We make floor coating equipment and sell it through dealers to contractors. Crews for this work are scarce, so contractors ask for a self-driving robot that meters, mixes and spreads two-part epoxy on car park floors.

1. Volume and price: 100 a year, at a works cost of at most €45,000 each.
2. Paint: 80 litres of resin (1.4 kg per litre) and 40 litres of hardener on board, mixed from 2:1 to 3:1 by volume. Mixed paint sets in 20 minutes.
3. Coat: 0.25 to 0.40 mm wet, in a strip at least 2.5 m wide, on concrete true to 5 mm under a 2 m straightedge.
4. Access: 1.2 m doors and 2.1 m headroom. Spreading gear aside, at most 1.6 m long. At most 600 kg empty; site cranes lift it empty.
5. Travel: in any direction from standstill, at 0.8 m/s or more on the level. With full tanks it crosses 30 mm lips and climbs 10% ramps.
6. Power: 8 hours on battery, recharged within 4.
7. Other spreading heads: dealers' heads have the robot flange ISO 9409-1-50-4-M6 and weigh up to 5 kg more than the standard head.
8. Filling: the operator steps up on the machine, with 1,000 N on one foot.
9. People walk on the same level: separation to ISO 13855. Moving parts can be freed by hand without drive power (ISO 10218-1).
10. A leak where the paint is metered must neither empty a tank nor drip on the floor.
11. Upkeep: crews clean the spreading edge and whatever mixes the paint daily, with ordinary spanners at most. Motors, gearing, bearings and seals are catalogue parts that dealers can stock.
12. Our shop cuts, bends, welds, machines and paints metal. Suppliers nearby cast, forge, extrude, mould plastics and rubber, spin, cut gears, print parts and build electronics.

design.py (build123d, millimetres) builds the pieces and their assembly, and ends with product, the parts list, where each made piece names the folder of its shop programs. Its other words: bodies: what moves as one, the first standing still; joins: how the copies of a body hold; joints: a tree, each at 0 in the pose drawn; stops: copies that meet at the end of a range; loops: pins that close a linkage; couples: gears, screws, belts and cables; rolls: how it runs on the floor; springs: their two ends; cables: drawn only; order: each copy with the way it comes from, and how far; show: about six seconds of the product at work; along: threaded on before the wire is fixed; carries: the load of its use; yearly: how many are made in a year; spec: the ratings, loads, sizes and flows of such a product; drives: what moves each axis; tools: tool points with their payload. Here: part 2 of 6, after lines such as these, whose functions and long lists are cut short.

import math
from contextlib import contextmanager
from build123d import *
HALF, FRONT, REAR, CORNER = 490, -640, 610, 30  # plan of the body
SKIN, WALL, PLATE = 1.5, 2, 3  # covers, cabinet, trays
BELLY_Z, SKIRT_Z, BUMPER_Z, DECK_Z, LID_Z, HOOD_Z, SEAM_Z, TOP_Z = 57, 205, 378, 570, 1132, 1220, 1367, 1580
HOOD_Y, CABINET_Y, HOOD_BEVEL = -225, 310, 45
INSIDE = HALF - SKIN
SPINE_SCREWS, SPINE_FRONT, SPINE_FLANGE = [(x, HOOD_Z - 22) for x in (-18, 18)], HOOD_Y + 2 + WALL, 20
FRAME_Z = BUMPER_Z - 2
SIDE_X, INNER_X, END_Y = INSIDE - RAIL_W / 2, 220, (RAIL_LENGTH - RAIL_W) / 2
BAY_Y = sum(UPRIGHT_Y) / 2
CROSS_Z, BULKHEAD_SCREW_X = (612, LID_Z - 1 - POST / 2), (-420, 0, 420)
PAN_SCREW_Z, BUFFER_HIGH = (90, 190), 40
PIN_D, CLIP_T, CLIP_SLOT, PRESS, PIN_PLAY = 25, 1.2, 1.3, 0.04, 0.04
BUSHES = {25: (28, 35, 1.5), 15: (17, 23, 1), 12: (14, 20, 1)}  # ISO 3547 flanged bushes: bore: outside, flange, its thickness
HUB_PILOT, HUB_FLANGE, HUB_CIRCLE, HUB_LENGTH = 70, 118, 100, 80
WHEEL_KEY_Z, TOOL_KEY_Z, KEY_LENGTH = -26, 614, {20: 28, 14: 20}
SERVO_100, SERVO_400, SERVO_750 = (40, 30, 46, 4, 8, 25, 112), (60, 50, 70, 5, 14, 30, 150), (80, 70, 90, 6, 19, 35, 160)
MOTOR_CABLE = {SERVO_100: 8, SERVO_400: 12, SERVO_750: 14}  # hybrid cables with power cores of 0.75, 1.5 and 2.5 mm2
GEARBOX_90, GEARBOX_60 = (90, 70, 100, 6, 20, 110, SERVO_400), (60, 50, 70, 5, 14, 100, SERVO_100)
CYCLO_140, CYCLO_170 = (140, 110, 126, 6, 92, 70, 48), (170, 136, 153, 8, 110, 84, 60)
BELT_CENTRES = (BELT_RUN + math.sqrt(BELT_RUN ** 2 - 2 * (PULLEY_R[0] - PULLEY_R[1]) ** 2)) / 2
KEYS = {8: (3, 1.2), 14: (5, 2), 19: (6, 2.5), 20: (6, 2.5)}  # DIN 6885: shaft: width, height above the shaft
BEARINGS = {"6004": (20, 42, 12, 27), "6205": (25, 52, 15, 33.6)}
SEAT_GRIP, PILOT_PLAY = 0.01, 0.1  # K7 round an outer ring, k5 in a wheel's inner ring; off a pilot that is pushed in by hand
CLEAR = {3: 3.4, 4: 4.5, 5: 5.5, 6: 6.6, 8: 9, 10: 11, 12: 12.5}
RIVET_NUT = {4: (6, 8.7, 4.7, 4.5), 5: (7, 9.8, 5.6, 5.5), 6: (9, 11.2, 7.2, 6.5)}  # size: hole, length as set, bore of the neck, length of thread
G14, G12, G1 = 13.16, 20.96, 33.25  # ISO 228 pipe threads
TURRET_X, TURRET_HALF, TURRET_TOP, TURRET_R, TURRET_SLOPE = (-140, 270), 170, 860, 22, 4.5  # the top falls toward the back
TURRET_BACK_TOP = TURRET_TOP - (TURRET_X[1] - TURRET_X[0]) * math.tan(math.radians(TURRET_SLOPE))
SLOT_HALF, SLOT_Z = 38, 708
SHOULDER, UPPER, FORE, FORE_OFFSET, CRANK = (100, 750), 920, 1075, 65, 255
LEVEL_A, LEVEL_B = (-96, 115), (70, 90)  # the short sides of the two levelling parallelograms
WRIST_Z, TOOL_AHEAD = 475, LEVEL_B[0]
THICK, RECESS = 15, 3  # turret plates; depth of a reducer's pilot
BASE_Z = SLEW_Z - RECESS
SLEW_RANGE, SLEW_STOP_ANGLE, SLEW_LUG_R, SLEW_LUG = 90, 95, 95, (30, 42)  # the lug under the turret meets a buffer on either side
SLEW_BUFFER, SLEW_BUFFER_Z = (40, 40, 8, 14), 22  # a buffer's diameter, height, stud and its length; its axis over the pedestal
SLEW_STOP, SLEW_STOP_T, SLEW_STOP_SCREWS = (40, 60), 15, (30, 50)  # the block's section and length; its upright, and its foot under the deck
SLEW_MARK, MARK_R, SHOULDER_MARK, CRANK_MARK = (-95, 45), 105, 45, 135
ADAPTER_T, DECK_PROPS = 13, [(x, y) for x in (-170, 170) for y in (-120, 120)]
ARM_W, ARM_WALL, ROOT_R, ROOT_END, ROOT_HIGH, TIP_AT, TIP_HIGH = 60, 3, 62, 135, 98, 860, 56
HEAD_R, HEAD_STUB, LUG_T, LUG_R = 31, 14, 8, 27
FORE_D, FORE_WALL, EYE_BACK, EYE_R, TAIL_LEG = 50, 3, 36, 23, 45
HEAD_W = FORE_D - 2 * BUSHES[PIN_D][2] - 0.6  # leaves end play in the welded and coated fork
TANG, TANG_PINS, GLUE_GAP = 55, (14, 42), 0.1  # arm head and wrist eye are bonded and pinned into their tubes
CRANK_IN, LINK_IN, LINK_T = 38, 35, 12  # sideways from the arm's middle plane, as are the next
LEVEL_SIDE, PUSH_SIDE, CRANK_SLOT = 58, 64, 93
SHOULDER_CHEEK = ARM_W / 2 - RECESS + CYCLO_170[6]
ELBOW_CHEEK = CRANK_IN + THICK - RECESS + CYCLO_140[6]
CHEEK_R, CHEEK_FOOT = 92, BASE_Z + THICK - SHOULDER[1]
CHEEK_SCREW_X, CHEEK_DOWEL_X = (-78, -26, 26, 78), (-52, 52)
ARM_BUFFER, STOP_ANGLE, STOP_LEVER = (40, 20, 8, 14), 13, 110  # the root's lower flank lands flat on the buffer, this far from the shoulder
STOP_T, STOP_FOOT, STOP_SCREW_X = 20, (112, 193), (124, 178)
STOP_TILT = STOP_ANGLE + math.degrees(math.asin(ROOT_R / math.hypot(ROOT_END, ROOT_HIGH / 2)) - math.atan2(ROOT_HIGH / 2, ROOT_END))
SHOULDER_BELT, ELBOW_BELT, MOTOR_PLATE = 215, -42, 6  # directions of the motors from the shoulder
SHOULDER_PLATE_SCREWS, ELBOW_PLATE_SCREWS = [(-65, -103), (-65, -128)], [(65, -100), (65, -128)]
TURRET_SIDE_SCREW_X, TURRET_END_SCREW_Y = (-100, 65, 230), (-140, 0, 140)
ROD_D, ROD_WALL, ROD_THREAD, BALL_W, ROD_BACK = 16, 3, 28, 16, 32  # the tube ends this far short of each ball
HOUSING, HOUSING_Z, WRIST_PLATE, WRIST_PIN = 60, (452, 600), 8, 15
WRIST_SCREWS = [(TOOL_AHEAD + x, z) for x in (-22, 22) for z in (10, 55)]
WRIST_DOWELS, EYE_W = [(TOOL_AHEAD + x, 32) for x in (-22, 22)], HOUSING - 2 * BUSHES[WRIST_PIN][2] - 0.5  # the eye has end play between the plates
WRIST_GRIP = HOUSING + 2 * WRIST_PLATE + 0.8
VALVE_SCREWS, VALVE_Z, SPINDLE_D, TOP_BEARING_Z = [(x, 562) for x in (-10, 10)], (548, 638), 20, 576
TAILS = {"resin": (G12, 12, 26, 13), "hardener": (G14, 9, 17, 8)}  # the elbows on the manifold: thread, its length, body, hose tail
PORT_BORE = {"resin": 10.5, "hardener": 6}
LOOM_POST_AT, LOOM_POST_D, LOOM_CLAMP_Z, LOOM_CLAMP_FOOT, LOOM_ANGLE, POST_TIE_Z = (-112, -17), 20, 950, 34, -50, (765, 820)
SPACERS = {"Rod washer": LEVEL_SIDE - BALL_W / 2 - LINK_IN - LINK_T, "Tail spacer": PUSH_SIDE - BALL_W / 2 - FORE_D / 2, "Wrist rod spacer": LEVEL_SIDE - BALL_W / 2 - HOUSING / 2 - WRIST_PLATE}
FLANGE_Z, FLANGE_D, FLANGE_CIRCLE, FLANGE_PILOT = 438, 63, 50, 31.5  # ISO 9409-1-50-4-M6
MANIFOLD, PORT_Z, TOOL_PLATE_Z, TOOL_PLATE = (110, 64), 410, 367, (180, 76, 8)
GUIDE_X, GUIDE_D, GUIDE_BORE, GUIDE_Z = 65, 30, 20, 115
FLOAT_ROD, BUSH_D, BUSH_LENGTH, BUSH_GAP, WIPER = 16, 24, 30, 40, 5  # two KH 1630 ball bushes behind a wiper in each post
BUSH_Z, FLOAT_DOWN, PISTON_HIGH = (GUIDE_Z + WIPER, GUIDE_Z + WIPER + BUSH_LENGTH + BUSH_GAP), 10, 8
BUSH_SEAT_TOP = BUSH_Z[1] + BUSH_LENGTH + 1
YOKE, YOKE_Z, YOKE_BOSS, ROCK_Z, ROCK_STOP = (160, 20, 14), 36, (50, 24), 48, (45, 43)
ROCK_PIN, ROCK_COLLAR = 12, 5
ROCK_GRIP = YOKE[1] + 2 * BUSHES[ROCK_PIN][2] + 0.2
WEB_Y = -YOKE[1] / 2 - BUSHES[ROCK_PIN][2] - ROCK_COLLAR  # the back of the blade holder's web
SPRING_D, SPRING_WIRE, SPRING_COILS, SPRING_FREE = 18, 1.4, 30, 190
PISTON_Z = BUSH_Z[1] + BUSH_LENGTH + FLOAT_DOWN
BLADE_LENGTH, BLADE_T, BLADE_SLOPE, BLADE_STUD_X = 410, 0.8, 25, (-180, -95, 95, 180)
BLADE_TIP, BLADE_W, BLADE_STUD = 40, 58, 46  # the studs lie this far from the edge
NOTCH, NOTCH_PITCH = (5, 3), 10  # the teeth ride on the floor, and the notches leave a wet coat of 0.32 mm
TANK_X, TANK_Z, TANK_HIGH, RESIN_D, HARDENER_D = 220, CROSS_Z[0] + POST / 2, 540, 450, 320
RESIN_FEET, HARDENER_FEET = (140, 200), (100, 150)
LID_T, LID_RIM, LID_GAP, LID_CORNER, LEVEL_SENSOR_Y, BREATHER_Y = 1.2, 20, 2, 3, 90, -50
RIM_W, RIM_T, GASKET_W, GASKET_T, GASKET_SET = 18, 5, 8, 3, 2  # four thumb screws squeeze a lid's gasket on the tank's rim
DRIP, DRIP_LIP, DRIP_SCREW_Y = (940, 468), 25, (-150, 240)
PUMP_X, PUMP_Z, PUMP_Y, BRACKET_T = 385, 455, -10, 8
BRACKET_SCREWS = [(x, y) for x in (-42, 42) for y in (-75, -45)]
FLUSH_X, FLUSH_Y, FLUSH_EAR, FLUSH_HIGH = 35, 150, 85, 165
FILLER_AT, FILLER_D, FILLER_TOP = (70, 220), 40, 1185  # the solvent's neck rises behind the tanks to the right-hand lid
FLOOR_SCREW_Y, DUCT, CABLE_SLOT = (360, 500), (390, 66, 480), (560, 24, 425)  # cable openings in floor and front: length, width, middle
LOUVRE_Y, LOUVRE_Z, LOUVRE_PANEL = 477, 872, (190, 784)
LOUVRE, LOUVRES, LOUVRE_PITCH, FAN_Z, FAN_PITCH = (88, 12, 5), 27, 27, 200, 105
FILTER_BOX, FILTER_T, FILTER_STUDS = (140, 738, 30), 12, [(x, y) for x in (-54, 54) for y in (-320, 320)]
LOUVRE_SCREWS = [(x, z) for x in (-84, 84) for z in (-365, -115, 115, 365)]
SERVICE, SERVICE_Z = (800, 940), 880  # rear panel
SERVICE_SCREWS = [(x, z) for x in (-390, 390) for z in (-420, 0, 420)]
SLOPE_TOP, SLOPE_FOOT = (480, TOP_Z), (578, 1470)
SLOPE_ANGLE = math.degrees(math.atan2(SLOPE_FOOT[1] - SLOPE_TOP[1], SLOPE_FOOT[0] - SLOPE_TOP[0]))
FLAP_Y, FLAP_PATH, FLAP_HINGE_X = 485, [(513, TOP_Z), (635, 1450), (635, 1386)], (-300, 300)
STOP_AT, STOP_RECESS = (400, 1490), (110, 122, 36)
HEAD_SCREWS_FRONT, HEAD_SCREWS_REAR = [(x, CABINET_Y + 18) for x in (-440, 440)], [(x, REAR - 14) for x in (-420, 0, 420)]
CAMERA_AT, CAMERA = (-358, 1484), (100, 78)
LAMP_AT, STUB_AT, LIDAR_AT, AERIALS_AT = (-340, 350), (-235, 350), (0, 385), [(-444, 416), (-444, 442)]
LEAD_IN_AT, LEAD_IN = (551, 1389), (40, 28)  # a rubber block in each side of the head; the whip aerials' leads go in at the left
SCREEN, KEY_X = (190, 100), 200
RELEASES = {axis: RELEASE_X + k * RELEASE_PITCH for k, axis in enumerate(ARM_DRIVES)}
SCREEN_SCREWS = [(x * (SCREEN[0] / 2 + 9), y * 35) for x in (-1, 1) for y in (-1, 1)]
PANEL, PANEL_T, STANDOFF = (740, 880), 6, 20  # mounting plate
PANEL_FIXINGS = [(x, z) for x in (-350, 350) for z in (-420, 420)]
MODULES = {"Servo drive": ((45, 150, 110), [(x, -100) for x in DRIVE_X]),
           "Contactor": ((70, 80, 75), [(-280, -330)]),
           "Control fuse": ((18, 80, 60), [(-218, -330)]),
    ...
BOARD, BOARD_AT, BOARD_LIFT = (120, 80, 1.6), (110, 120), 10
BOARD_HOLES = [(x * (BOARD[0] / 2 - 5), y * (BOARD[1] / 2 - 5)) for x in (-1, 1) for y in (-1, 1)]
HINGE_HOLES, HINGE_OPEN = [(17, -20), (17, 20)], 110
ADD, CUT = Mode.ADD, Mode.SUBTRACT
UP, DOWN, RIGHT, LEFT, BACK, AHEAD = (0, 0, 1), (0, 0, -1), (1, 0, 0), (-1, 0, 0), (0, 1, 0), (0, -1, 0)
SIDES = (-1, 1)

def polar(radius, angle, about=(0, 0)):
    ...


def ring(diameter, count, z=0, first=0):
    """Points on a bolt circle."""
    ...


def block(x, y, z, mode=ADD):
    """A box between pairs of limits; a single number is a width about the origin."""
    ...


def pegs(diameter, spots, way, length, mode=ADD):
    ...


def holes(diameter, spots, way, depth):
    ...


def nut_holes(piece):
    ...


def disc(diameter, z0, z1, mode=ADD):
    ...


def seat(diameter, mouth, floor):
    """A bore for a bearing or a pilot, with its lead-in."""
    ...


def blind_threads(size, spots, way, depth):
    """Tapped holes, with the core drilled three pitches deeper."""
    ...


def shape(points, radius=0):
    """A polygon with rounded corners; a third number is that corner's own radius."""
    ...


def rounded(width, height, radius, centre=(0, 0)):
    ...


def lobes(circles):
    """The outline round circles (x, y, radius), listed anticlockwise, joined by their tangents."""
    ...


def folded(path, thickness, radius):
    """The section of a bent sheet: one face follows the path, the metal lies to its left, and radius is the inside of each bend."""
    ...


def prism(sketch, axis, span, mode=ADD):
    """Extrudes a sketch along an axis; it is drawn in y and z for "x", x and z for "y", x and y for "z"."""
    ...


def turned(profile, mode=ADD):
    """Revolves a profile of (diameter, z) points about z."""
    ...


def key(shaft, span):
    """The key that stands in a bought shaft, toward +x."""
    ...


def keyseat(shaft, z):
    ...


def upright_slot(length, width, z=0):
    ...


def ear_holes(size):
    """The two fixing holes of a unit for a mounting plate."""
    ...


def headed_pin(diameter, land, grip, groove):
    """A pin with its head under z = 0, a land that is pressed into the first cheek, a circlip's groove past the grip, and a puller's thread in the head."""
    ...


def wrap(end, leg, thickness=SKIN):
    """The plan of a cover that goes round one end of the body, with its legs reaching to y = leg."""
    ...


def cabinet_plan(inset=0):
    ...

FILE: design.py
def make_cabinet_shell():
    with BuildPart() as shell:
        prism(wrap(REAR, CABINET_Y + WALL, WALL), "z", (FRAME_Z + 4, SEAM_Z - PLATE))
        prism(rounded(LOUVRE_PANEL[0] - 46, LOUVRE_PANEL[1] - 40, 8, (LOUVRE_Y, LOUVRE_Z)), "x", 2 * HALF, CUT)
        prism(rounded(SERVICE[0] - 44, SERVICE[1] - 40, 6, (0, SERVICE_Z)), "y", (REAR - WALL, REAR), CUT)
        nut_holes("Cabinet shell")
    return shell.part


def make_cabinet_front():
    with BuildPart() as front:
        block(2 * HALF, (0, WALL), (FRAME_Z + 4, SEAM_Z - PLATE))
        holes(CLEAR[6], [(x, 0, SERVICE_Z + z) for x, z in PANEL_FIXINGS], BACK, WALL)
        holes(CLEAR[5], [(x, 0, z) for x in BULKHEAD_SCREW_X for z in CROSS_Z] + [(x, 0, z) for x, z in SPINE_SCREWS], BACK, WALL)
        prism(rounded(*CABLE_SLOT[:2], 8, (0, CABLE_SLOT[2])), "y", (0, WALL), CUT)  # cable way to the pumps
    return front.part


def make_cabinet_top():
    with BuildPart() as top:
        prism(cabinet_plan(), "z", (-PLATE, 0))
        prism(rounded(2 * HALF - 50, 215, 15, (0, CABINET_Y + 145)), "z", (-PLATE, 0), CUT)
        holes(CLEAR[5], [(*p, 0) for p in HEAD_SCREWS_FRONT], DOWN, PLATE)
        nut_holes("Cabinet top")
    return top.part


def make_louvre_panel():
    length, width, high = LOUVRE
    with BuildPart() as hood:  # one louvre: open at its lower edge, falling to the sheet on the other three sides
        with BuildSketch(Plane.XZ.offset(width / 2)):
            Trapezoid(length, high, 45, align=(Align.CENTER, Align.MIN))
        extrude(amount=-width)
        prism(shape([(-width / 2, high), (width / 2, 0), (width / 2, high)]), "x", length, CUT)
    rows = [LOUVRE_PITCH * (k - (LOUVRES - 1) / 2) for k in range(LOUVRES)]
    with BuildPart() as panel:
        prism(rounded(*LOUVRE_PANEL, 0), "z", (0, SKIN))
        with Locations(*[(0, y, SKIN) for y in rows]):
            add(hood.part)
        with Locations(*[(0, y, 0) for y in rows]):
            add(hood.part, mode=CUT)
        holes(CLEAR[4], [(*p, 0) for p in LOUVRE_SCREWS], UP, SKIN)
    return panel.part


def fan_holes(y=0):
    return [(a * FAN_PITCH / 2, y + b * FAN_PITCH / 2) for a in SIDES for b in SIDES]


def make_filter_box():
    """It shuts a filter mat in behind all the louvres of a panel, and carries the fan."""
    with BuildPart() as box:
        pan(*FILTER_BOX, SKIN)
        holes(114, [(0, FAN_Z, 0)], UP, SKIN)
        holes(CLEAR[4], [(*p, 0) for p in fan_holes(FAN_Z) + FILTER_STUDS], UP, SKIN)
    return box.part


def make_service_panel():
    with BuildPart() as panel:
        prism(rounded(*SERVICE, 6), "y", (0, SKIN))
        holes(CLEAR[4], [(x, 0, z) for x, z in SERVICE_SCREWS], BACK, SKIN)
    return panel.part


def slope_plane():
    """The outer face of the head's slope, about its middle."""
    return Pos(0, (SLOPE_TOP[0] + SLOPE_FOOT[0]) / 2, (SLOPE_TOP[1] + SLOPE_FOOT[1]) / 2) * Rot(SLOPE_ANGLE, 0, 0)


def make_head_shell():
    ledge = SEAM_Z + WALL
    with BuildPart() as shell:
        prism(folded([(REAR - 2, ledge), (SLOPE_FOOT[0], ledge), SLOPE_FOOT, SLOPE_TOP, (CABINET_Y, TOP_Z), (CABINET_Y, SEAM_Z), (CABINET_Y + 30, SEAM_Z)], WALL, WALL), "x", 2 * (HALF - WALL))
        for s in SIDES:  # the ledge ends short of the cabinet's round corners
            block((s * (HALF - CORNER), s * HALF), (SLOPE_FOOT[0] - WALL, REAR), (SEAM_Z, ledge + 4), CUT)
        holes(CLEAR[5], [(*p, SEAM_Z) for p in HEAD_SCREWS_FRONT + HEAD_SCREWS_REAR], UP, WALL)
        for diameter, spots in ((22.3, [LAMP_AT]), (12.5, [STUB_AT, *AERIALS_AT]), (25.5, [LIDAR_AT]), (CLEAR[4], [(at + y, FLAP_Y - 2 - x) for at in FLAP_HINGE_X for x, y in HINGE_HOLES])):
            holes(diameter, [(*p, TOP_Z) for p in spots], DOWN, WALL)
        holes(40.5, [(CAMERA_AT[0], CABINET_Y, CAMERA_AT[1])], BACK, WALL)
        with Locations(slope_plane()):
            Box(SCREEN[0] + 1, SCREEN[1] + 1, 2 * WALL, mode=CUT)
            holes(22.3, [(x, 0, 0) for x in (-KEY_X, KEY_X, *RELEASES.values())], DOWN, WALL)
            holes(CLEAR[4], [(*p, 0) for p in SCREEN_SCREWS], DOWN, WALL)
    return shell.part


def make_head_side():
    with BuildPart() as side:
        prism(shape([(CABINET_Y, SEAM_Z), (SLOPE_FOOT[0], SEAM_Z), SLOPE_FOOT, SLOPE_TOP, (CABINET_Y, TOP_Z)], 2), "x", WALL)
        prism(rounded(STOP_RECESS[0] - 2 * WALL, STOP_RECESS[1] - 2 * WALL, 2, STOP_AT), "x", WALL, CUT)
        prism(rounded(*LEAD_IN, 3, LEAD_IN_AT), "x", WALL, CUT)
    return side.part


def pan(width, height, depth, thickness):
    """A tray with four sides bent up, open at the corners."""
    for axis, span, across in (("y", width, height), ("x", height, width)):
        prism(folded([(-span / 2, depth), (-span / 2, 0), (span / 2, 0), (span / 2, depth)], thickness, thickness), axis, across - 4 * thickness - 2)


def make_stop_recess():
    with BuildPart() as recess:
        pan(*STOP_RECESS, WALL)
        disc(22.3, 0, WALL, CUT)
    return recess.part


def make_screen_flap():
    with BuildPart() as flap:
        prism(folded([*FLAP_PATH[::-1], (FLAP_Y - 1, TOP_Z)], SKIN, SKIN), "x", 2 * INSIDE)
        holes(CLEAR[4], [(at + y, FLAP_Y - 2 + x, TOP_Z) for at in FLAP_HINGE_X for x, y in HINGE_HOLES], DOWN, SKIN)
    return flap.part


def make_flap_cheek():
    foot = SLOPE_FOOT[0] + 5
    with BuildPart() as cheek:
        prism(shape([(SLOPE_TOP[0] + 7, TOP_Z), (foot, SLOPE_FOOT[1] + 2), (foot, FLAP_PATH[2][1] + 10), *FLAP_PATH[::-1]], 1), "x", SKIN)
    return cheek.part


def make_mounting_plate():
    with BuildPart() as plate:
        prism(rounded(*PANEL, 5), "z", (-PANEL_T, 0))
        holes(CLEAR[6], [(*p, 0) for p in PANEL_FIXINGS], DOWN, PANEL_T)
        holes(16, [(x, z - SERVICE_Z, 0) for x, z in SPINE_SCREWS], DOWN, PANEL_T)  # the hood's screws come out through these, to free the tanks
        holes(4, [(at[0] + x, at[1] + y, 0) for size, places in MODULES.values() for at in places for x, y in ear_holes(size)], DOWN, PANEL_T)
        holes(3, [(BOARD_AT[0] + x, BOARD_AT[1] + y, 0) for x, y in BOARD_HOLES], DOWN, PANEL_T)
    return plate.part


def make_output_board():
    with BuildPart() as board:
        prism(rounded(*BOARD[:2], 0), "z", (0, BOARD[2]))
        holes(3.2, [(*p, 0) for p in BOARD_HOLES], UP, BOARD[2])
    return board.part


# ================================================================ paint system
def make_drip_tray():
    """A channel; its two ends are welded on tight."""
    half = DRIP[1] / 2
    with BuildPart() as tray:
        prism(folded([(-half, DRIP_LIP), (-half, 0), (half, 0), (half, DRIP_LIP)], PLATE, PLATE), "x", DRIP[0] - 2 * PLATE)
        holes(CLEAR[6], [(s * INNER_X, y - BAY_Y, 0) for s in SIDES for y in DRIP_SCREW_Y], UP, PLATE)
        nut_holes("Drip tray")
    return tray.part


def make_drip_tray_end():
    half = DRIP[1] / 2
    with BuildPart() as end:
        prism(shape([(-half, DRIP_LIP), (-half, 0, 2 * PLATE), (half, 0, 2 * PLATE), (half, DRIP_LIP)]), "x", PLATE)
    return end.part


def make_filler_neck():
    return spacer(FILLER_TOP - FRAME_Z - PLATE - FLUSH_HIGH, FILLER_D - 2 * SKIN, FILLER_D)


def make_pump_bracket():
    """About the pump's axis; the foot lies under the gearbox."""
    foot = FRAME_Z + PLATE - PUMP_Z
    with BuildPart() as bracket:
        prism(folded([(62, 0), (foot, 0), (foot, -95)], BRACKET_T, 10), "x", 124)
        disc(HUB_PILOT + 0.5, -BRACKET_T, 0, CUT)
        holes(8, ring(HUB_CIRCLE, 4)[::2], DOWN, BRACKET_T)
        holes(6, ring(GEARBOX_90[2], 4, first=45), DOWN, BRACKET_T)
        holes(CLEAR[6], [(x, foot, z) for x, z in BRACKET_SCREWS], BACK, BRACKET_T)
    return bracket.part


def tank_shell(bore):
    with BuildPart() as shell:
        disc(bore + 2 * SKIN, 0, TANK_HIGH)
        disc(bore, 0, TANK_HIGH, CUT)
    return shell.part


def tank_floor(bore, feet):
    spots = [(a * feet[0], b * feet[1], 0) for a in SIDES for b in SIDES]
    with BuildPart() as floor:
        disc(bore + 14, 0, PLATE)
        pegs(40, spots, UP, PLATE)
        holes(CLEAR[6], spots, UP, PLATE)
        disc(G1 + 0.25, 0, PLATE, CUT)
    return floor.part


def lid_screws(bore, z=0):
    return ring(bore + 2 * (SKIN + RIM_W - 7), 4, z, 45)


def tank_rim(bore):
    with BuildPart() as rim:
        disc(bore + 2 * (SKIN + RIM_W), -RIM_T, 0)
        disc(bore + 2 * SKIN, -RIM_T, 0, CUT)
        holes(6, lid_screws(bore), DOWN, RIM_T)
    return rim.part


def tank_lid(bore):
    inner = bore / 2 + SKIN + RIM_W + LID_GAP
    with BuildPart() as lid:
        revolve(Plane.XZ * folded([(CLEAR[6] / 2, 0), (inner, 0), (inner, -LID_RIM)], LID_T, LID_CORNER), Axis.Z)
        holes(18.5, [(0, LEVEL_SENSOR_Y, 0)], UP, LID_T)
        holes(12.5, [(0, BREATHER_Y, 0)], UP, LID_T)
        holes(7, lid_screws(bore), UP, LID_T)
    return lid.part


def make_resin_tank_rim():
    return tank_rim(RESIN_D)


def make_hardener_tank_rim():
    return tank_rim(HARDENER_D)


def make_resin_tank_shell():
    return tank_shell(RESIN_D)


def make_hardener_tank_shell():
    return tank_shell(HARDENER_D)


def make_resin_tank_floor():
    return tank_floor(RESIN_D, RESIN_FEET)


def make_hardener_tank_floor():
    return tank_floor(HARDENER_D, HARDENER_FEET)


def make_resin_tank_lid():
    return tank_lid(RESIN_D)


def make_hardener_tank_lid():
    return tank_lid(HARDENER_D)


# ================================================================ turret
def make_slew_motor_adapter():
    case, spigot, circle = CYCLO_140[0], CYCLO_140[1] - PILOT_PLAY, CYCLO_140[2]
    pilot = SERVO_400[1]
    with BuildPart() as adapter:
        turned([(pilot + 1, -ADAPTER_T), (case - 2, -ADAPTER_T), (case, 1 - ADAPTER_T), (case, 0), (spigot, 0), (spigot, 2), (spigot - 1, 2.5), (pilot, 2.5), (pilot, 0.5 - ADAPTER_T)])
        holes(CLEAR[6], ring(circle, 12), DOWN, ADAPTER_T)
        holes(5, ring(SERVO_400[2], 4, 3, 45), DOWN, ADAPTER_T + 3)
    return adapter.part


def make_slew_stop():
    side, length = SLEW_STOP
    with BuildPart() as stop:
        block((0, length), side, side)
        block((SLEW_STOP_T, length), side, (SLEW_STOP_T - side / 2, side / 2), CUT)
        holes(CLEAR[8], [(x, 0, -side / 2) for x in SLEW_STOP_SCREWS], UP, SLEW_STOP_T)
        holes(SLEW_BUFFER[2], [(0, 0, SLEW_BUFFER_Z - side / 2)], RIGHT, SLEW_STOP_T)
    return stop.part


def make_slew_lug():
    d, length = SLEW_LUG
    with BuildPart() as lug:
        turned([(0, -length), (d - 2, -length), (d, 1 - length), (d, -0.5), (d - 1, 0), (0, 0)])
        blind_threads(12, [(0, 0, 0)], DOWN, 24)
    return lug.part


def cheek_feet(offsets, z):
    return [(SHOULDER[0] + x, y, z) for x in offsets for y in (-SHOULDER_CHEEK - THICK / 2, ELBOW_CHEEK + THICK / 2)]


def base_screws(z):
    """The screws from under the turret's base into cheeks and stop post."""
    return cheek_feet(CHEEK_SCREW_X, z) + [(x, 0, z) for x in STOP_SCREW_X]


def make_turret_base():
    rear, front, half = TURRET_X[0] + WALL, TURRET_X[1] - WALL, TURRET_HALF - SKIN
    screws = base_screws(0)
    with BuildPart() as base:
        prism(rounded(front - rear, 2 * half, 5, ((front + rear) / 2, 0)), "z", (0, THICK))
        seat(CYCLO_140[4], 0, RECESS)
        holes(CLEAR[8], ring(CYCLO_140[5], 8) + screws, UP, THICK)
        holes(14, screws, UP, 8)
        holes(6, cheek_feet(CHEEK_DOWEL_X, 0) + [(*SLEW_MARK, 0)], UP, THICK)
        holes(CLEAR[12], [(SLEW_LUG_R, 0, 0)], UP, THICK)
        holes(10, [(*LOOM_POST_AT, 0)], UP, THICK)
        for s in SIDES:
            blind_threads(5, [(x, s * half, THICK / 2 + 2) for x in TURRET_SIDE_SCREW_X], (0, -s, 0), 12)
        for x, way in ((rear, RIGHT), (front, LEFT)):
            blind_threads(5, [(x, y, THICK / 2 + 2) for y in TURRET_END_SCREW_Y], way, 12)
    return base.part


def cheek(reducer, inner, plate_screws, mark, ear=()):
    """About the shoulder's axis; the reducer lies on the face z = inner."""
    _, spigot, circle, screw = reducer[:4]
    feet = [(-CHEEK_R, CHEEK_FOOT, 0), (CHEEK_R, CHEEK_FOOT, 0)]
    with BuildPart() as plate:
        prism(lobes([*feet, (0, 0, CHEEK_R)]), "z", (0, THICK))
        prism(lobes([(*polar(CHEEK_R - 24, mark), 24), (*polar(MARK_R, mark), 11)]), "z", (0, THICK))
        holes(6, [(*polar(MARK_R, mark), 0)], UP, THICK)
        if ear:
            prism(lobes([(-40, 0, 50), (*ear, 18)]), "z", (0, THICK))
            holes(CLEAR[12], [(*ear, 0)], UP, THICK)
        seat(spigot, inner, THICK - inner)
        holes(CLEAR[screw], ring(circle, 12), UP, THICK)
        holes(8, [(*p, 0) for p in plate_screws], UP, THICK)
        blind_threads(8, [(x, CHEEK_FOOT, THICK / 2) for x in CHEEK_SCREW_X], BACK, 18)
        holes(6, [(x, CHEEK_FOOT, THICK / 2) for x in CHEEK_DOWEL_X], BACK, 14)
    return plate.part


def make_shoulder_cheek():
    return cheek(CYCLO_170, 0, SHOULDER_PLATE_SCREWS, SHOULDER_MARK, LEVEL_A)


def make_elbow_cheek():
    return cheek(CYCLO_140, THICK, ELBOW_PLATE_SCREWS, CRANK_MARK)


def motor_plate(servo, angle, screws):
    """About the shoulder's axis; the slots set the belt's tension."""
    frame, pilot, circle, screw = servo[:4]
    (x, y), half, s = polar(BELT_CENTRES, angle), frame / 2 + 4, math.copysign(1, screws[0][0])
    with BuildPart() as plate:
        prism(rounded(2 * half, 2 * half, 5, (x, y)), "z", (0, MOTOR_PLATE))
        prism(shape([(x, y - half), (s * 44, y - half, 5), (s * 44, screws[0][1] + 13, 5), (x, screws[0][1] + 13)]), "z", (0, MOTOR_PLATE))
        with BuildSketch():
            with Locations(*screws):
                SlotCenterToCenter(8, CLEAR[8])
        extrude(amount=MOTOR_PLATE, mode=CUT)
        with Locations((x, y)):
            disc(pilot + 0.3, 0, MOTOR_PLATE, CUT)
            holes(screw, ring(circle, 4, first=45), UP, MOTOR_PLATE)
    return plate.part


def make_shoulder_motor_plate():
    return motor_plate(SERVO_750, SHOULDER_BELT, SHOULDER_PLATE_SCREWS)


def make_elbow_motor_plate():
    return motor_plate(SERVO_400, ELBOW_BELT, ELBOW_PLATE_SCREWS)


def stop_seat(along=0):
    """A point in the arm's plane on the buffer's seat, so far from its middle."""
    return polar(STOP_LEVER + along, STOP_TILT, polar(ROOT_R + ARM_BUFFER[1], STOP_TILT - 90, SHOULDER))


def make_stop_post():
    """It reaches out over the elbow's motor."""
    (heel, toe), foot, nose, (x, z) = STOP_FOOT, BASE_Z + THICK, stop_seat(ARM_BUFFER[0] / 2), stop_seat()
    with BuildPart() as post:
        prism(shape([(heel, foot), (toe, foot), (toe, 668, 12), (215, 684, 12), (nose[0], 684, 4), nose, (*stop_seat(-60), 10), (heel, foot + 25, 10)]), "z", STOP_T)
        blind_threads(8, [(at, foot, 0) for at in STOP_SCREW_X], BACK, 18)
        blind_threads(ARM_BUFFER[2], [(x, z, 0)], (*polar(1, STOP_TILT - 90), 0), ARM_BUFFER[3] + 1)
    return post.part


def make_loom_post():
    high = LOOM_CLAMP_Z - LOOM_CLAMP_FOOT - BASE_Z - THICK
    with BuildPart() as post:
        disc(LOOM_POST_D, 0, high)
        blind_threads(10, [(0, 0, 0)], UP, 20)
        blind_threads(8, [(0, 0, high)], DOWN, 18)
        holes(5, [(-LOOM_POST_D / 2, 0, high - 40)], RIGHT, LOOM_POST_D)  # for a tommy bar
    return post.part


def turret_end(high, notch):
    """The dark plate across one end of the turret, with a notch (from y, to y, down to z) in its top edge."""
    half, top, (a, b, low) = TURRET_HALF - SKIN - 0.5, round(high) - SKIN - 1, notch
    with BuildPart() as plate:
        prism(shape([(-half, BASE_Z), (half, BASE_Z), (half, top, TURRET_R - 2), (b, top, 3), (b, low, 6), (a, low, 6), (a, top, 3), (-half, top, TURRET_R - 2)]), "x", (0, WALL))
        holes(CLEAR[5], [(0, y, BASE_Z + THICK / 2 + 2) for y in TURRET_END_SCREW_Y], RIGHT, WALL)
    return plate.part


def make_turret_front():
    return turret_end(TURRET_TOP, (-SLOT_HALF, SLOT_HALF, SLOT_Z))


def make_turret_back():
    return turret_end(TURRET_BACK_TOP, (CRANK_IN - 8, CRANK_SLOT, 800))  # the crank's notch


def turret_cover(side, opening):
    """One side and half of the top; the opening is (from x, to x, out to y)."""
    (rear, front), high, low = TURRET_X, TURRET_TOP - TURRET_R, TURRET_BACK_TOP - TURRET_R
    length = math.hypot(front - rear, high - low)
    with BuildPart() as top:  # about the front end of the line where its bend leaves the side
        prism(folded([(side * TURRET_HALF, -SKIN), (side * TURRET_HALF, TURRET_R), (side * SLOT_HALF, TURRET_R)][::side], SKIN, TURRET_R - SKIN), "x", (-length, 0))
        split(bisect_by=Plane.XY)
        prism(rounded(opening[1] - opening[0], 2 * opening[2], 6, (sum(opening[:2]) / 2 - front, 0)), "z", (TURRET_R - SKIN, TURRET_R), CUT)
    with BuildPart() as cover:
        prism(shape([(rear, BASE_Z), (front, BASE_Z), (front, high), (rear, low)]), "y", (side * TURRET_HALF, side * (TURRET_HALF - SKIN)))
        with Locations(Pos(front, 0, high) * Rot(0, -TURRET_SLOPE, 0)):
            add(top.part)
        holes(CLEAR[5], [(x, side * TURRET_HALF, BASE_Z + THICK / 2 + 2) for x in TURRET_SIDE_SCREW_X], (0, -side, 0), SKIN)
    return cover.part


def make_shoulder_cover():
    return turret_cover(-1, (-30, 70, SHOULDER_CHEEK + THICK + 4))


def make_elbow_cover():
    return turret_cover(1, (TURRET_X[0] - 10, 180, CRANK_SLOT))


# ================================================================ arm: x along each link, z along its pins
def make_crank():
    output, circle = CYCLO_140[4:6]
    with BuildPart() as crank:
        prism(lobes([(0, 0, output / 2 + 6), (90, 0, 26)]), "z", (0, THICK))
        prism(lobes([(90, 0, 26), (CRANK, 0, 18)]), "z", (0, THICK))
        seat(output, 0, RECESS)
        holes(CLEAR[8], ring(circle, 8), UP, THICK)
        holes(14, ring(circle, 8, THICK), DOWN, 4)
        holes(12, [(CRANK, 0, 0)], UP, THICK)
        holes(6, [(MARK_R, 0, 0)], UP, THICK)
    return crank.part


def make_arm_root():
    output, circle = CYCLO_170[4:6]
    with BuildPart() as root:
        prism(lobes([(0, 0, ROOT_R), (ROOT_END, -ROOT_HIGH / 2, 0), (ROOT_END, ROOT_HIGH / 2, 0)]), "z", ARM_W)
        seat(output, ARM_W / 2, ARM_W / 2 - RECESS)
        disc(56, -ARM_W / 2, ARM_W / 2, CUT)
        blind_threads(10, ring(circle, 8, ARM_W / 2 - RECESS), DOWN, 24)
        holes(6, [(MARK_R, 0, ARM_W / 2)], DOWN, 14)
    return root.part


def make_arm_shell():
    """One half of the tapered box: a side with two flanges."""
    lean = math.hypot(1, (ROOT_HIGH - TIP_HIGH) / 2 / (TIP_AT - ROOT_END))
    with BuildPart() as shell:
        for inset, mode in ((0, ADD), (ARM_WALL, CUT)):
            root, tip = ROOT_HIGH / 2 - inset * lean, TIP_HIGH / 2 - inset * lean
            with BuildPart(mode=mode) as form:
                prism(shape([(ROOT_END, -root), (TIP_AT, -tip), (TIP_AT, tip), (ROOT_END, root)]), "z", (0, ARM_W / 2 - inset))
                fillet(form.edges().group_by(Axis.Z)[-1].sort_by(SortBy.LENGTH)[-2:], 2 * ARM_WALL + 1 - inset)
        holes(6, [(TIP_AT - x, 0, ARM_W / 2) for x in TANG_PINS], DOWN, ARM_WALL)
    return shell.part


def bushed_eye(pin, width):
    """One bore right through, for a flanged bush from each side."""
    for s in SIDES:
        seat(BUSHES[pin][0], s * width / 2, 0)


def make_arm_head():
    """About the elbow's pin."""
    back = TIP_AT - UPPER
    with BuildPart() as head:
        prism(lobes([(0, 0, HEAD_R), (back, TIP_HIGH / 2, 0), (back, -TIP_HIGH / 2, 0)]), "z", ARM_W)
        for s in SIDES:
            block((back + HEAD_STUB, HEAD_R), 2 * HEAD_R, (s * HEAD_W / 2, s * ARM_W / 2), CUT)
        bushed_eye(PIN_D, HEAD_W)
        prism(rounded(TIP_HIGH - 2 * (ARM_WALL + GLUE_GAP), ARM_W - 2 * (ARM_WALL + GLUE_GAP), 5), "x", (back - TANG, back))
        holes(6, [(back - x, 0, -ARM_W / 2) for x in TANG_PINS], UP, ARM_W)
    return head.part


def mitred_tube(length):
    """Along x from a mitre through the origin, whose long side is at +y."""
    with BuildPart() as tube:
        pegs(FORE_D, [(-FORE_D / 2, 0, 0)], RIGHT, length + FORE_D / 2)
        holes(FORE_D - 2 * FORE_WALL, [(-FORE_D / 2, 0, 0)], RIGHT, length + FORE_D / 2)
        split(bisect_by=Plane(origin=(0, 0, 0), z_dir=(1, 1, 0)))
    return tube.part


def make_forearm_tube():
    length = CRANK + FORE - EYE_BACK
    with BuildPart() as tube:
        add(mitred_tube(length))
        holes(6, [(length - x, 0, -FORE_D / 2) for x in TANG_PINS], UP, FORE_D)
    return tube.part


def make_tail_leg():
    return mitred_tube(TAIL_LEG)


def make_tail_block():
    """About the push rod's pin."""
    half = FORE_OFFSET - TAIL_LEG
    with BuildPart() as end:
        prism(shape([(-FORE_D / 2, half), (-FORE_D / 2, -half, 12), (FORE_D / 2, -half, 12), (FORE_D / 2, half)]), "z", FORE_D)
        holes(12, [(0, 0, -FORE_D / 2)], UP, FORE_D)
    return end.part


def make_elbow_lug():
    with BuildPart() as lug:
        prism(lobes([(0, 0, LUG_R), (38, FORE_OFFSET - 3, 6), (-38, FORE_OFFSET - 3, 6)]), "z", (0, LUG_T))
        disc(PIN_D, 0, LUG_T, CUT)
    return lug.part


def make_wrist_eye():
    with BuildPart() as eye:
        prism(lobes([(0, 0, EYE_R), (-EYE_BACK, FORE_D / 2, 0), (-EYE_BACK, -FORE_D / 2, 0)]), "z", EYE_W)
        bushed_eye(WRIST_PIN, EYE_W)
        pegs(FORE_D - 2 * (FORE_WALL + GLUE_GAP), [(-EYE_BACK, 0, 0)], LEFT, TANG)
        holes(6, [(-EYE_BACK - x, 0, -FORE_D / 2) for x in TANG_PINS], UP, FORE_D)
    return eye.part


def make_elbow_pin():
    return headed_pin(PIN_D, LUG_T, FORE_D / 2 + LUG_T + LINK_IN + LINK_T + 1, 23.9)


def make_wrist_pin():
    return headed_pin(WRIST_PIN, WRIST_PLATE, WRIST_GRIP, 14.3)


def make_elbow_link():
    with BuildPart() as link:
        prism(lobes([(0, 0, 25), (*LEVEL_B, 16), (*LEVEL_A, 16)]), "z", (0, LINK_T))
        prism(shape([(-2, 22), (54, 86), (-74, 104)], 10), "z", (0, LINK_T), CUT)
        seat(BUSHES[PIN_D][0], 0, LINK_T)
        holes(12, [(*LEVEL_A, 0), (*LEVEL_B, 0)], UP, LINK_T)
    return link.part


def link_rod(centres):
    with BuildPart() as rod:
        disc(ROD_D, ROD_BACK, centres - ROD_BACK)
        disc(ROD_D - 2 * ROD_WALL, ROD_BACK, centres - ROD_BACK, CUT)
        blind_threads(12, [(0, 0, ROD_BACK)], UP, ROD_THREAD)
        blind_threads(12, [(0, 0, centres - ROD_BACK)], DOWN, ROD_THREAD)
    return rod.part


def make_upper_rod():
    return link_rod(UPPER)


def make_fore_rod():
    return link_rod(math.hypot(FORE, FORE_OFFSET))


def spacer(length, bore=CLEAR[12], outside=24):
    with BuildPart() as sleeve:
        disc(outside, 0, length)
        disc(bore, 0, length, CUT)
    return sleeve.part


def make_rod_washer():
    return spacer(SPACERS["Rod washer"])


def make_anchor_spacer():
    return spacer(SHOULDER_CHEEK - LEVEL_SIDE - BALL_W / 2)


def make_tail_spacer():
    return spacer(SPACERS["Tail spacer"])


def make_wrist_rod_spacer():
    return spacer(SPACERS["Wrist rod spacer"])


# ================================================================ wrist and tool
def make_wrist_plate():
    """About the wrist's pin."""
    front, low = TOOL_AHEAD + HOUSING / 2 - 5, HOUSING_Z[0] - WRIST_Z
    with BuildPart() as plate:
        prism(lobes([(0, 0, 22), (front, low + 6, 5), (front, LEVEL_B[1] + 12, 5), (TOOL_AHEAD - 20, LEVEL_B[1] + 12, 5)]), "z", (0, WRIST_PLATE))
        seat(WRIST_PIN, 0, WRIST_PLATE)
        holes(6, [(*p, 0) for p in WRIST_DOWELS], UP, WRIST_PLATE)
        holes(CLEAR[5], [(*p, 0) for p in WRIST_SCREWS], UP, WRIST_PLATE)
        holes(CLEAR[12], [(*LEVEL_B, 0)], UP, WRIST_PLATE)
    return plate.part

def make_spindle_housing():
    (low, top), half, (_, bore, wide, _) = HOUSING_Z, HOUSING / 2, BEARINGS["6004"]
    with BuildPart() as housing:
        block(HOUSING, HOUSING, HOUSING_Z)
        disc(25, low, top, CUT)
        disc(bore - 6, low, low + wide + 2, CUT)
        disc(bore - 6, TOP_BEARING_Z - 2, top, CUT)
        for diameter, mouth, floor in ((bore - SEAT_GRIP, low, low + wide), (GEARBOX_60[1], top, top - 4), (bore - SEAT_GRIP, top - 4, TOP_BEARING_Z)):
            seat(diameter, mouth, floor)
        blind_threads(5, ring(GEARBOX_60[2], 4, top, 45), DOWN, 12)
        for s in SIDES:
            blind_threads(5, [(x - TOOL_AHEAD, s * half, WRIST_Z + z) for x, z in WRIST_SCREWS], (0, -s, 0), 12)
            holes(6, [(x - TOOL_AHEAD, s * half, WRIST_Z + z) for x, z in WRIST_DOWELS], (0, -s, 0), 14)
        holes(12, [(0, -half, WRIST_Z + LEVEL_B[1])], BACK, half)
        blind_threads(5, [(half, *p) for p in VALVE_SCREWS], LEFT, 11)
    return housing.part


def make_spindle():
    neck, clip, end = HOUSING_Z[0], TOP_BEARING_Z + BEARINGS["6004"][2], GEARBOX_60[4]
    with BuildPart() as spindle:
        turned([(0, FLANGE_Z + 5), (FLANGE_PILOT, FLANGE_Z + 5), (FLANGE_PILOT, FLANGE_Z + 0.5), (FLANGE_PILOT + 1, FLANGE_Z), (FLANGE_D - 1, FLANGE_Z), (FLANGE_D, FLANGE_Z + 0.5), (FLANGE_D, neck - 4), (26, neck - 4), (26, neck), (SPINDLE_D, neck),
                (SPINDLE_D, clip), (19, clip), (19, clip + CLIP_SLOT), (SPINDLE_D, clip + CLIP_SLOT), (SPINDLE_D, clip + 4), (SPINDLE_D - 2, clip + 5), (end, clip + 5), (end, clip + 41), (end - 2, clip + 42), (0, clip + 42)])
        keyseat(end, TOOL_KEY_Z)
        holes(6, ring(FLANGE_CIRCLE, 4, FLANGE_Z, 45) + ring(FLANGE_CIRCLE, 1, FLANGE_Z), UP, 10)  # four threads and the dowel's hole
    return spindle.part


def make_manifold():
    low, half = TOOL_PLATE_Z + TOOL_PLATE[2], MANIFOLD[0] / 2
    with BuildPart() as manifold:
        prism(rounded(*MANIFOLD, 4), "z", (low, FLANGE_Z))
        disc(FLANGE_PILOT - PILOT_PLAY, FLANGE_Z, FLANGE_Z + 4)
        holes(CLEAR[6], ring(FLANGE_CIRCLE, 4, low, 45), UP, FLANGE_Z - low)
        holes(6, ring(FLANGE_CIRCLE, 1, FLANGE_Z), DOWN, 14)
        for s, part in zip((1, -1), TAILS):  # resin comes in at one end and hardener at the other
            blind_threads(TAILS[part][0], [(s * half, 0, PORT_Z)], (-s, 0, 0), TAILS[part][1] + 3)
            holes(PORT_BORE[part], [(s * half, 0, PORT_Z)], (-s, 0, 0), half)
        blind_threads(G12, [(0, 0, low)], UP, 14)
        disc(10.5, low, PORT_Z + 5, CUT)
    return manifold.part


def make_tool_plate():
    with BuildPart() as plate:
        prism(rounded(*TOOL_PLATE[:2], 15), "z", (0, TOOL_PLATE[2]))
        holes(CLEAR[6], ring(FLANGE_CIRCLE, 4, first=45), UP, TOOL_PLATE[2])
        disc(28, 0, TOOL_PLATE[2], CUT)
        holes(CLEAR[6], [(s * GUIDE_X, 0, 0) for s in SIDES], UP, TOOL_PLATE[2])  # vents, and the way for a key to the pistons' screws
    return plate.part


def make_guide_post():
    with BuildPart() as post:
        disc(GUIDE_D, GUIDE_Z, TOOL_PLATE_Z)
        disc(GUIDE_BORE, GUIDE_Z, TOOL_PLATE_Z, CUT)
        turned([(0, GUIDE_Z), (BUSH_D, GUIDE_Z), (BUSH_D, BUSH_SEAT_TOP), (BUSH_D - 0.5, BUSH_SEAT_TOP), (0, BUSH_SEAT_TOP + 7)], CUT)
    return post.part


def make_bush_spacer():
    return spacer(BUSH_GAP, 18, BUSH_D - 0.2)


def make_float_rod():
    low = YOKE_Z + YOKE[2]
    with BuildPart() as rod:
        turned([(0, low), (FLOAT_ROD - 1, low), (FLOAT_ROD, low + 0.5), (FLOAT_ROD, PISTON_Z - 1), (FLOAT_ROD - 2, PISTON_Z), (0, PISTON_Z)])
        blind_threads(6, [(0, 0, low)], UP, 14)
        blind_threads(6, [(0, 0, PISTON_Z)], DOWN, 14)
    return rod.part


def make_float_spring():
    return spacer(TOOL_PLATE_Z - PISTON_Z - PISTON_HIGH, SPRING_D - 2 * SPRING_WIRE, SPRING_D)


def make_float_piston():
    d = GUIDE_BORE - 0.5
    with BuildPart() as piston:
        turned([(CLEAR[6], 0), (d, 0), (d, PISTON_HIGH - 0.5), (d - 1, PISTON_HIGH), (CLEAR[6], PISTON_HIGH)])
    return piston.part


def make_tool_yoke():
    """About the rocking pin, which lies along z."""
    (length, width, high), (boss, boss_high), low = YOKE, YOKE_BOSS, YOKE_Z - ROCK_Z
    half = [(length / 2, low, 2), (length / 2, low + high, 2), (boss / 2, low + high, 5), (boss / 2 - 12, low + boss_high, 5)]
    with BuildPart() as yoke:
        prism(shape(half + [(-x, *rest) for x, *rest in half[::-1]]), "z", width)
        bushed_eye(ROCK_PIN, width)
        holes(CLEAR[6], [(s * GUIDE_X, low, 0) for s in SIDES], BACK, high)
        holes(6, [(ROCK_STOP[0], ROCK_STOP[1] - ROCK_Z, -width / 2)], UP, width)
    return yoke.part


def make_rock_pin():
    d, end = ROCK_PIN - PIN_PLAY, ROCK_GRIP
    with BuildPart() as pin:
        turned([(6, -ROCK_COLLAR), (22, -ROCK_COLLAR), (22, 0), (d, 0), (d, end - 0.5), (d - 1, end), (6, end)])
    return pin.part


def blade_plane():
    """The blade's underside, about its edge on the floor."""
    return Pos(0, BLADE_TIP, 0) * Rot(-BLADE_SLOPE, 0, 0)


def make_blade_holder():
    """It lies on the blade's dry upper face."""
    edge, front, top = polar(BLADE_T, 90 - BLADE_SLOPE, (BLADE_TIP, 0)), WEB_Y - PLATE, ROCK_Z + 14
    knee, toe = edge[1] + (edge[0] - front) * math.tan(math.radians(BLADE_SLOPE)), polar(BLADE_STUD - 12, 180 - BLADE_SLOPE, edge)
    with BuildPart() as holder:
        prism(folded([(front, top), (front, knee), toe], PLATE, PLATE), "x", BLADE_LENGTH)
        for s in SIDES:
            prism(shape([(s * 55, top), (s * 80, top - 17), (s * BLADE_LENGTH / 2, top - 17), (s * BLADE_LENGTH / 2, top)]), "y", (front, WEB_Y), CUT)
        holes(CLEAR[6], [(0, WEB_Y, ROCK_Z)], AHEAD, PLATE)
        holes(12, [(ROCK_STOP[0], WEB_Y, ROCK_STOP[1])], AHEAD, PLATE)
        with Locations(blade_plane()):
            holes(CLEAR[4], [(x, -BLADE_STUD, BLADE_T) for x in BLADE_STUD_X], UP, PLATE)
    return holder.part


def make_blade():
    with BuildPart() as blade:
        with BuildSketch():
            Rectangle(BLADE_LENGTH, BLADE_W, align=(Align.CENTER, Align.MAX))
            with GridLocations(NOTCH_PITCH, 0, BLADE_LENGTH // NOTCH_PITCH - 1, 1):
                Polygon((-NOTCH[0] / 2, 0), (0, -NOTCH[1]), (NOTCH[0] / 2, 0), align=None, mode=CUT)
        extrude(amount=BLADE_T)
        holes(6, [(x, -BLADE_STUD, 0) for x in BLADE_STUD_X], UP, BLADE_T)
    return blade.part


def make_clamp_strip():
    """Under the blade; its studs are welded on, so that the wet face has no holes."""
    with BuildPart() as strip:
        prism(rounded(BLADE_LENGTH, 2 * (BLADE_W - BLADE_STUD), 2, (0, -BLADE_STUD)), "z", (-PLATE, 0))
    return strip.part


# ================================================================ standard parts
def hexagon(across_flats):
    return shape([polar(across_flats / math.sqrt(3), 60 * k) for k in range(6)])


def make_cap_screw(size, length):
    head, socket = {3: (5.5, 2.5), 4: (7, 3), 5: (8.5, 4), 6: (10, 5), 8: (13, 6), 10: (16, 8), 12: (18, 10)}[size]
    with BuildPart() as screw:
        turned([(0, -length), (size - 1, -length), (size, 0.5 - length), (size, 0), (head, 0), (head, 0.9 * size), (head - 0.2 * size, size), (0, size)])
        prism(hexagon(socket), "z", (0.45 * size, size), CUT)
    return screw.part


def make_button_screw(size, length):
    head, socket = {3: (5.7, 2), 4: (7.6, 2.5), 5: (9.5, 3), 6: (10.5, 4)}[size]
    with BuildPart() as screw:
        turned([(0, -length), (size - 1, -length), (size, 0.5 - length), (size, 0), (head, 0), (head, 0.1 * size), (0.75 * head, 0.4 * size), (0.42 * head, 0.55 * size), (0, 0.55 * size)])
        prism(hexagon(socket), "z", (0.15 * size, size), CUT)
    return screw.part


def make_set_screw(size=5, length=6):
    with BuildPart() as screw:
        disc(size, -length, 0)
        prism(hexagon(size / 2), "z", (-size / 2, 0), CUT)
    return screw.part


def make_thumb_screw():  # DIN 653 M6 x 10; its knurl is left out
    with BuildPart() as screw:
        turned([(0, -10), (5, -10), (6, -9.5), (6, 0), (24, 0, 0.8), (24, 5, 0.8), (0, 5)])
    return screw.part


def make_knurled_nut():  # DIN 466 M4; its knurl is left out
    with BuildPart() as part:
        turned([(4, 0), (8, 0), (8, 6), (16, 6, 0.6), (16, 9.5, 0.6), (4, 9.5)])
    return part.part


def make_weld_stud(length):  # ISO 13918 PT M4
    with BuildPart() as stud:
        turned([(0, 0), (5.5, 0), (5.5, 0.7), (4, 0.7), (4, length - 0.5), (3, length), (0, length)])
    return stud.part


def make_spring_pin(length):  # ISO 8752, as driven in
    with BuildPart() as pin:
        turned([(3.6, -length / 2), (5.4, -length / 2), (6.04, 1.2 - length / 2), (6.04, length / 2 - 1.2), (5.4, length / 2), (3.6, length / 2)])
        block(0.6, (0, 4), length, CUT)
    return pin.part


def make_sealing_washer():
    return spacer(1, 6.7, 11)


def nut(size, across_flats, high):
    with BuildPart() as part:
        prism(hexagon(across_flats), "z", (0, high))
        disc(size, 0, high, CUT)
    return part.part


def make_jam_nut():
    return nut(12, 18, 6)


def make_lock_nut():
    with BuildPart() as part:
        add(nut(12, 18, 10.8))
        turned([(12, 10.8), (16.9, 10.8), (14.4, 14.4), (12, 14.4)])
    return part.part


def make_panel_nut(size):
    return nut(size, size + 6, 4)


def make_rivet_nut(size):  # as set, flush with the face; its knurl, its small head and the collar behind the wall are left out
    hole, length, neck, thread = RIVET_NUT[size]
    with BuildPart() as part:
        turned([(neck, 0), (hole, 0), (hole, -length), (size, -length), (size, thread - length), (neck, thread - length)])
    return part.part


def make_closed_rivet_nut():
    hole, length = RIVET_NUT[6][:2]
    with BuildPart() as part:
        add(make_rivet_nut(6))
        turned([(6, -length), (hole, -length), (hole, -18), (0, -18), (0, -16), (6, -16)])
    return part.part


def make_plate_standoff():
    return nut(6, 10, STANDOFF)


def make_board_standoff():
    with BuildPart() as part:
        prism(hexagon(5.5), "z", (0, BOARD_LIFT))
        disc(3, -6, 0)
        disc(3, BOARD_LIFT - 7, BOARD_LIFT, CUT)
    return part.part


def make_dowel():
    with BuildPart() as pin:
        turned([(0, 0), (4.8, 0), (6, 0.6), (6, 19.4), (4.8, 20), (0, 20)])
    return pin.part


def make_bearing_inner(number):
    bore, _, wide, middle = BEARINGS[number]
    return spacer(wide, bore, middle)


def make_bearing_outer(number):
    _, outside, wide, middle = BEARINGS[number]
    return spacer(wide, middle + 0.1, outside)


def make_circlip(size):
    groove, thick, back, lug, eye, gap = {15: (14.3, 1, 2.2, 3.6, 1.7, 3.3), 20: (19, CLIP_T, 2.6, 4, 2, 3.6), 25: (23.9, CLIP_T, 3, 4.4, 2, 4.2)}[size]
    inner, across = groove / 2, gap / 2 + eye
    with BuildPart() as clip:
        with BuildSketch():
            with Locations((0, 0.2 * back)):
                Circle(inner + 0.8 * back)
            with Locations((-across, -0.6 * inner), (across, -0.6 * inner)):
                Rectangle(2 * eye, size, align=(Align.CENTER, Align.MAX))
            Circle(inner + lug, mode=Mode.INTERSECT)
            Circle(inner, mode=CUT)
            Rectangle(gap, size, align=(Align.CENTER, Align.MAX), mode=CUT)
            with Locations(*[(s * across, -math.sqrt((inner + lug - eye) ** 2 - across ** 2)) for s in SIDES]):
                Circle(eye / 2, mode=CUT)
        extrude(amount=thick)
    return clip.part


def parallel_key(shaft):
    width, length = KEYS[shaft][0], KEY_LENGTH[shaft]
    with BuildPart() as part:
        prism(upright_slot(length, width), "x", (-width, 0))
    return part.part


def make_wheel_key():
    return parallel_key(GEARBOX_90[4])


def make_spindle_key():
    return parallel_key(GEARBOX_60[4])


def make_hub_seal():
    with BuildPart() as seal:
        turned([(35, 0), (38, 0), (39, 5), (49, 5), (49, 0), (52, 0), (52, 7), (35, 7)])
    return seal.part


def flanged_bush(bore, length):
    outside, flange, thick = BUSHES[bore]
    with BuildPart() as bush:
        turned([(bore, thick - length), (outside - 0.6, thick - length), (outside + PRESS, thick + 0.6 - length), (outside + PRESS, 0), (flange, 0), (flange, thick), (bore, thick)])
    return bush.part


def make_pivot_bush():
    return flanged_bush(PIN_D, 21.5)


def make_link_bush():
    return flanged_bush(PIN_D, 11.5)


def make_wrist_bush():
    return flanged_bush(WRIST_PIN, 17)


def make_rock_bush():
    return flanged_bush(ROCK_PIN, 9)


def make_guide_bush():  # its rows of balls are left out
    return spacer(BUSH_LENGTH, FLOAT_ROD + 0.04, BUSH_D + 0.02)


def make_rod_wiper():
    with BuildPart() as wiper:
        turned([(FLOAT_ROD, 0), (FLOAT_ROD + 1.5, 0), (FLOAT_ROD + 4, 2), (BUSH_D - 3, 0), (BUSH_D + PRESS, 0), (BUSH_D + PRESS, WIPER), (FLOAT_ROD + 2, WIPER), (FLOAT_ROD, 1)])
    return wiper.part


def make_axle_buffer():
    with BuildPart() as buffer:
        turned([(0, -BUFFER_HIGH), (40, -BUFFER_HIGH, 4), (40, 0), (8, 0), (8, -12), (0, -12)])
    return buffer.part


def stud_buffer(diameter, high, stud, length):
    with BuildPart() as buffer:
        turned([(0, -length), (stud, -length), (stud, 0), (diameter, 0), (diameter, high, 3), (0, high)])
    return buffer.part


def make_arm_buffer():
    return stud_buffer(*ARM_BUFFER)


def make_slew_buffer():
    return stud_buffer(*SLEW_BUFFER)


def make_rod_end():
    with BuildPart() as body:
        pegs(32, [(0, -6, 0)], BACK, 12)
        turned([(0, -54), (10, -54), (12, -53), (12, -21), (13.4, -18), (13.4, -14), (0, -14)])
        Sphere(11.15, mode=CUT)
    return body.part


def make_rod_end_ball():
    with BuildPart() as ball:
        Sphere(11.1)
        Box(24, BALL_W, 24, mode=Mode.INTERSECT)
        holes(12.02, [(0, -BALL_W / 2, 0)], BACK, BALL_W)
    return ball.part


def plug_high(servo):
    return MOTOR_CABLE[servo] + 4


def servo_case(servo):
    """The flange's face is z = 0; the plug of its one cable is at +y."""
    frame, pilot, circle, screw, shaft, _, length = servo
    with BuildPart() as case:
        prism(rounded(frame, frame, frame / 12), "z", (-length, 0))
        disc(pilot - PILOT_PLAY, 0, 2.5)
        holes(CLEAR[screw], ring(circle, 4, first=45), DOWN, 8)
        holes(2 * screw + 1.5, ring(circle, 4, -8, 45), DOWN, length)
        for spot in ring(circle + screw + 2, 4, -8, 45):
            holes(2 * screw + 1.5, [spot], DOWN, length)
        block(18, (frame / 2, frame / 2 + plug_high(servo)), (12 - length, 38 - length))
        disc(shaft + 0.2, -0.8 * length, 2.5, CUT)
        disc(0.55 * frame + 1, -0.55 * length - 0.1, -15.9, CUT)
    return case.part


def servo_rotor(servo):
    frame, shaft, reach, length = servo[0], *servo[4:]
    with BuildPart() as rotor:
        disc(shaft, 0.5 - 0.8 * length, reach)
        disc(0.55 * frame, -0.55 * length, -16)
        key(shaft, (8, reach - 2))
    return rotor.part


def make_servo_100_case():
    return servo_case(SERVO_100)


def make_servo_100_rotor():
    return servo_rotor(SERVO_100)


def make_servo_400_case():
    return servo_case(SERVO_400)


def make_servo_400_rotor():
    return servo_rotor(SERVO_400)


def make_servo_750_case():
    return servo_case(SERVO_750)


def make_servo_750_rotor():
    return servo_rotor(SERVO_750)
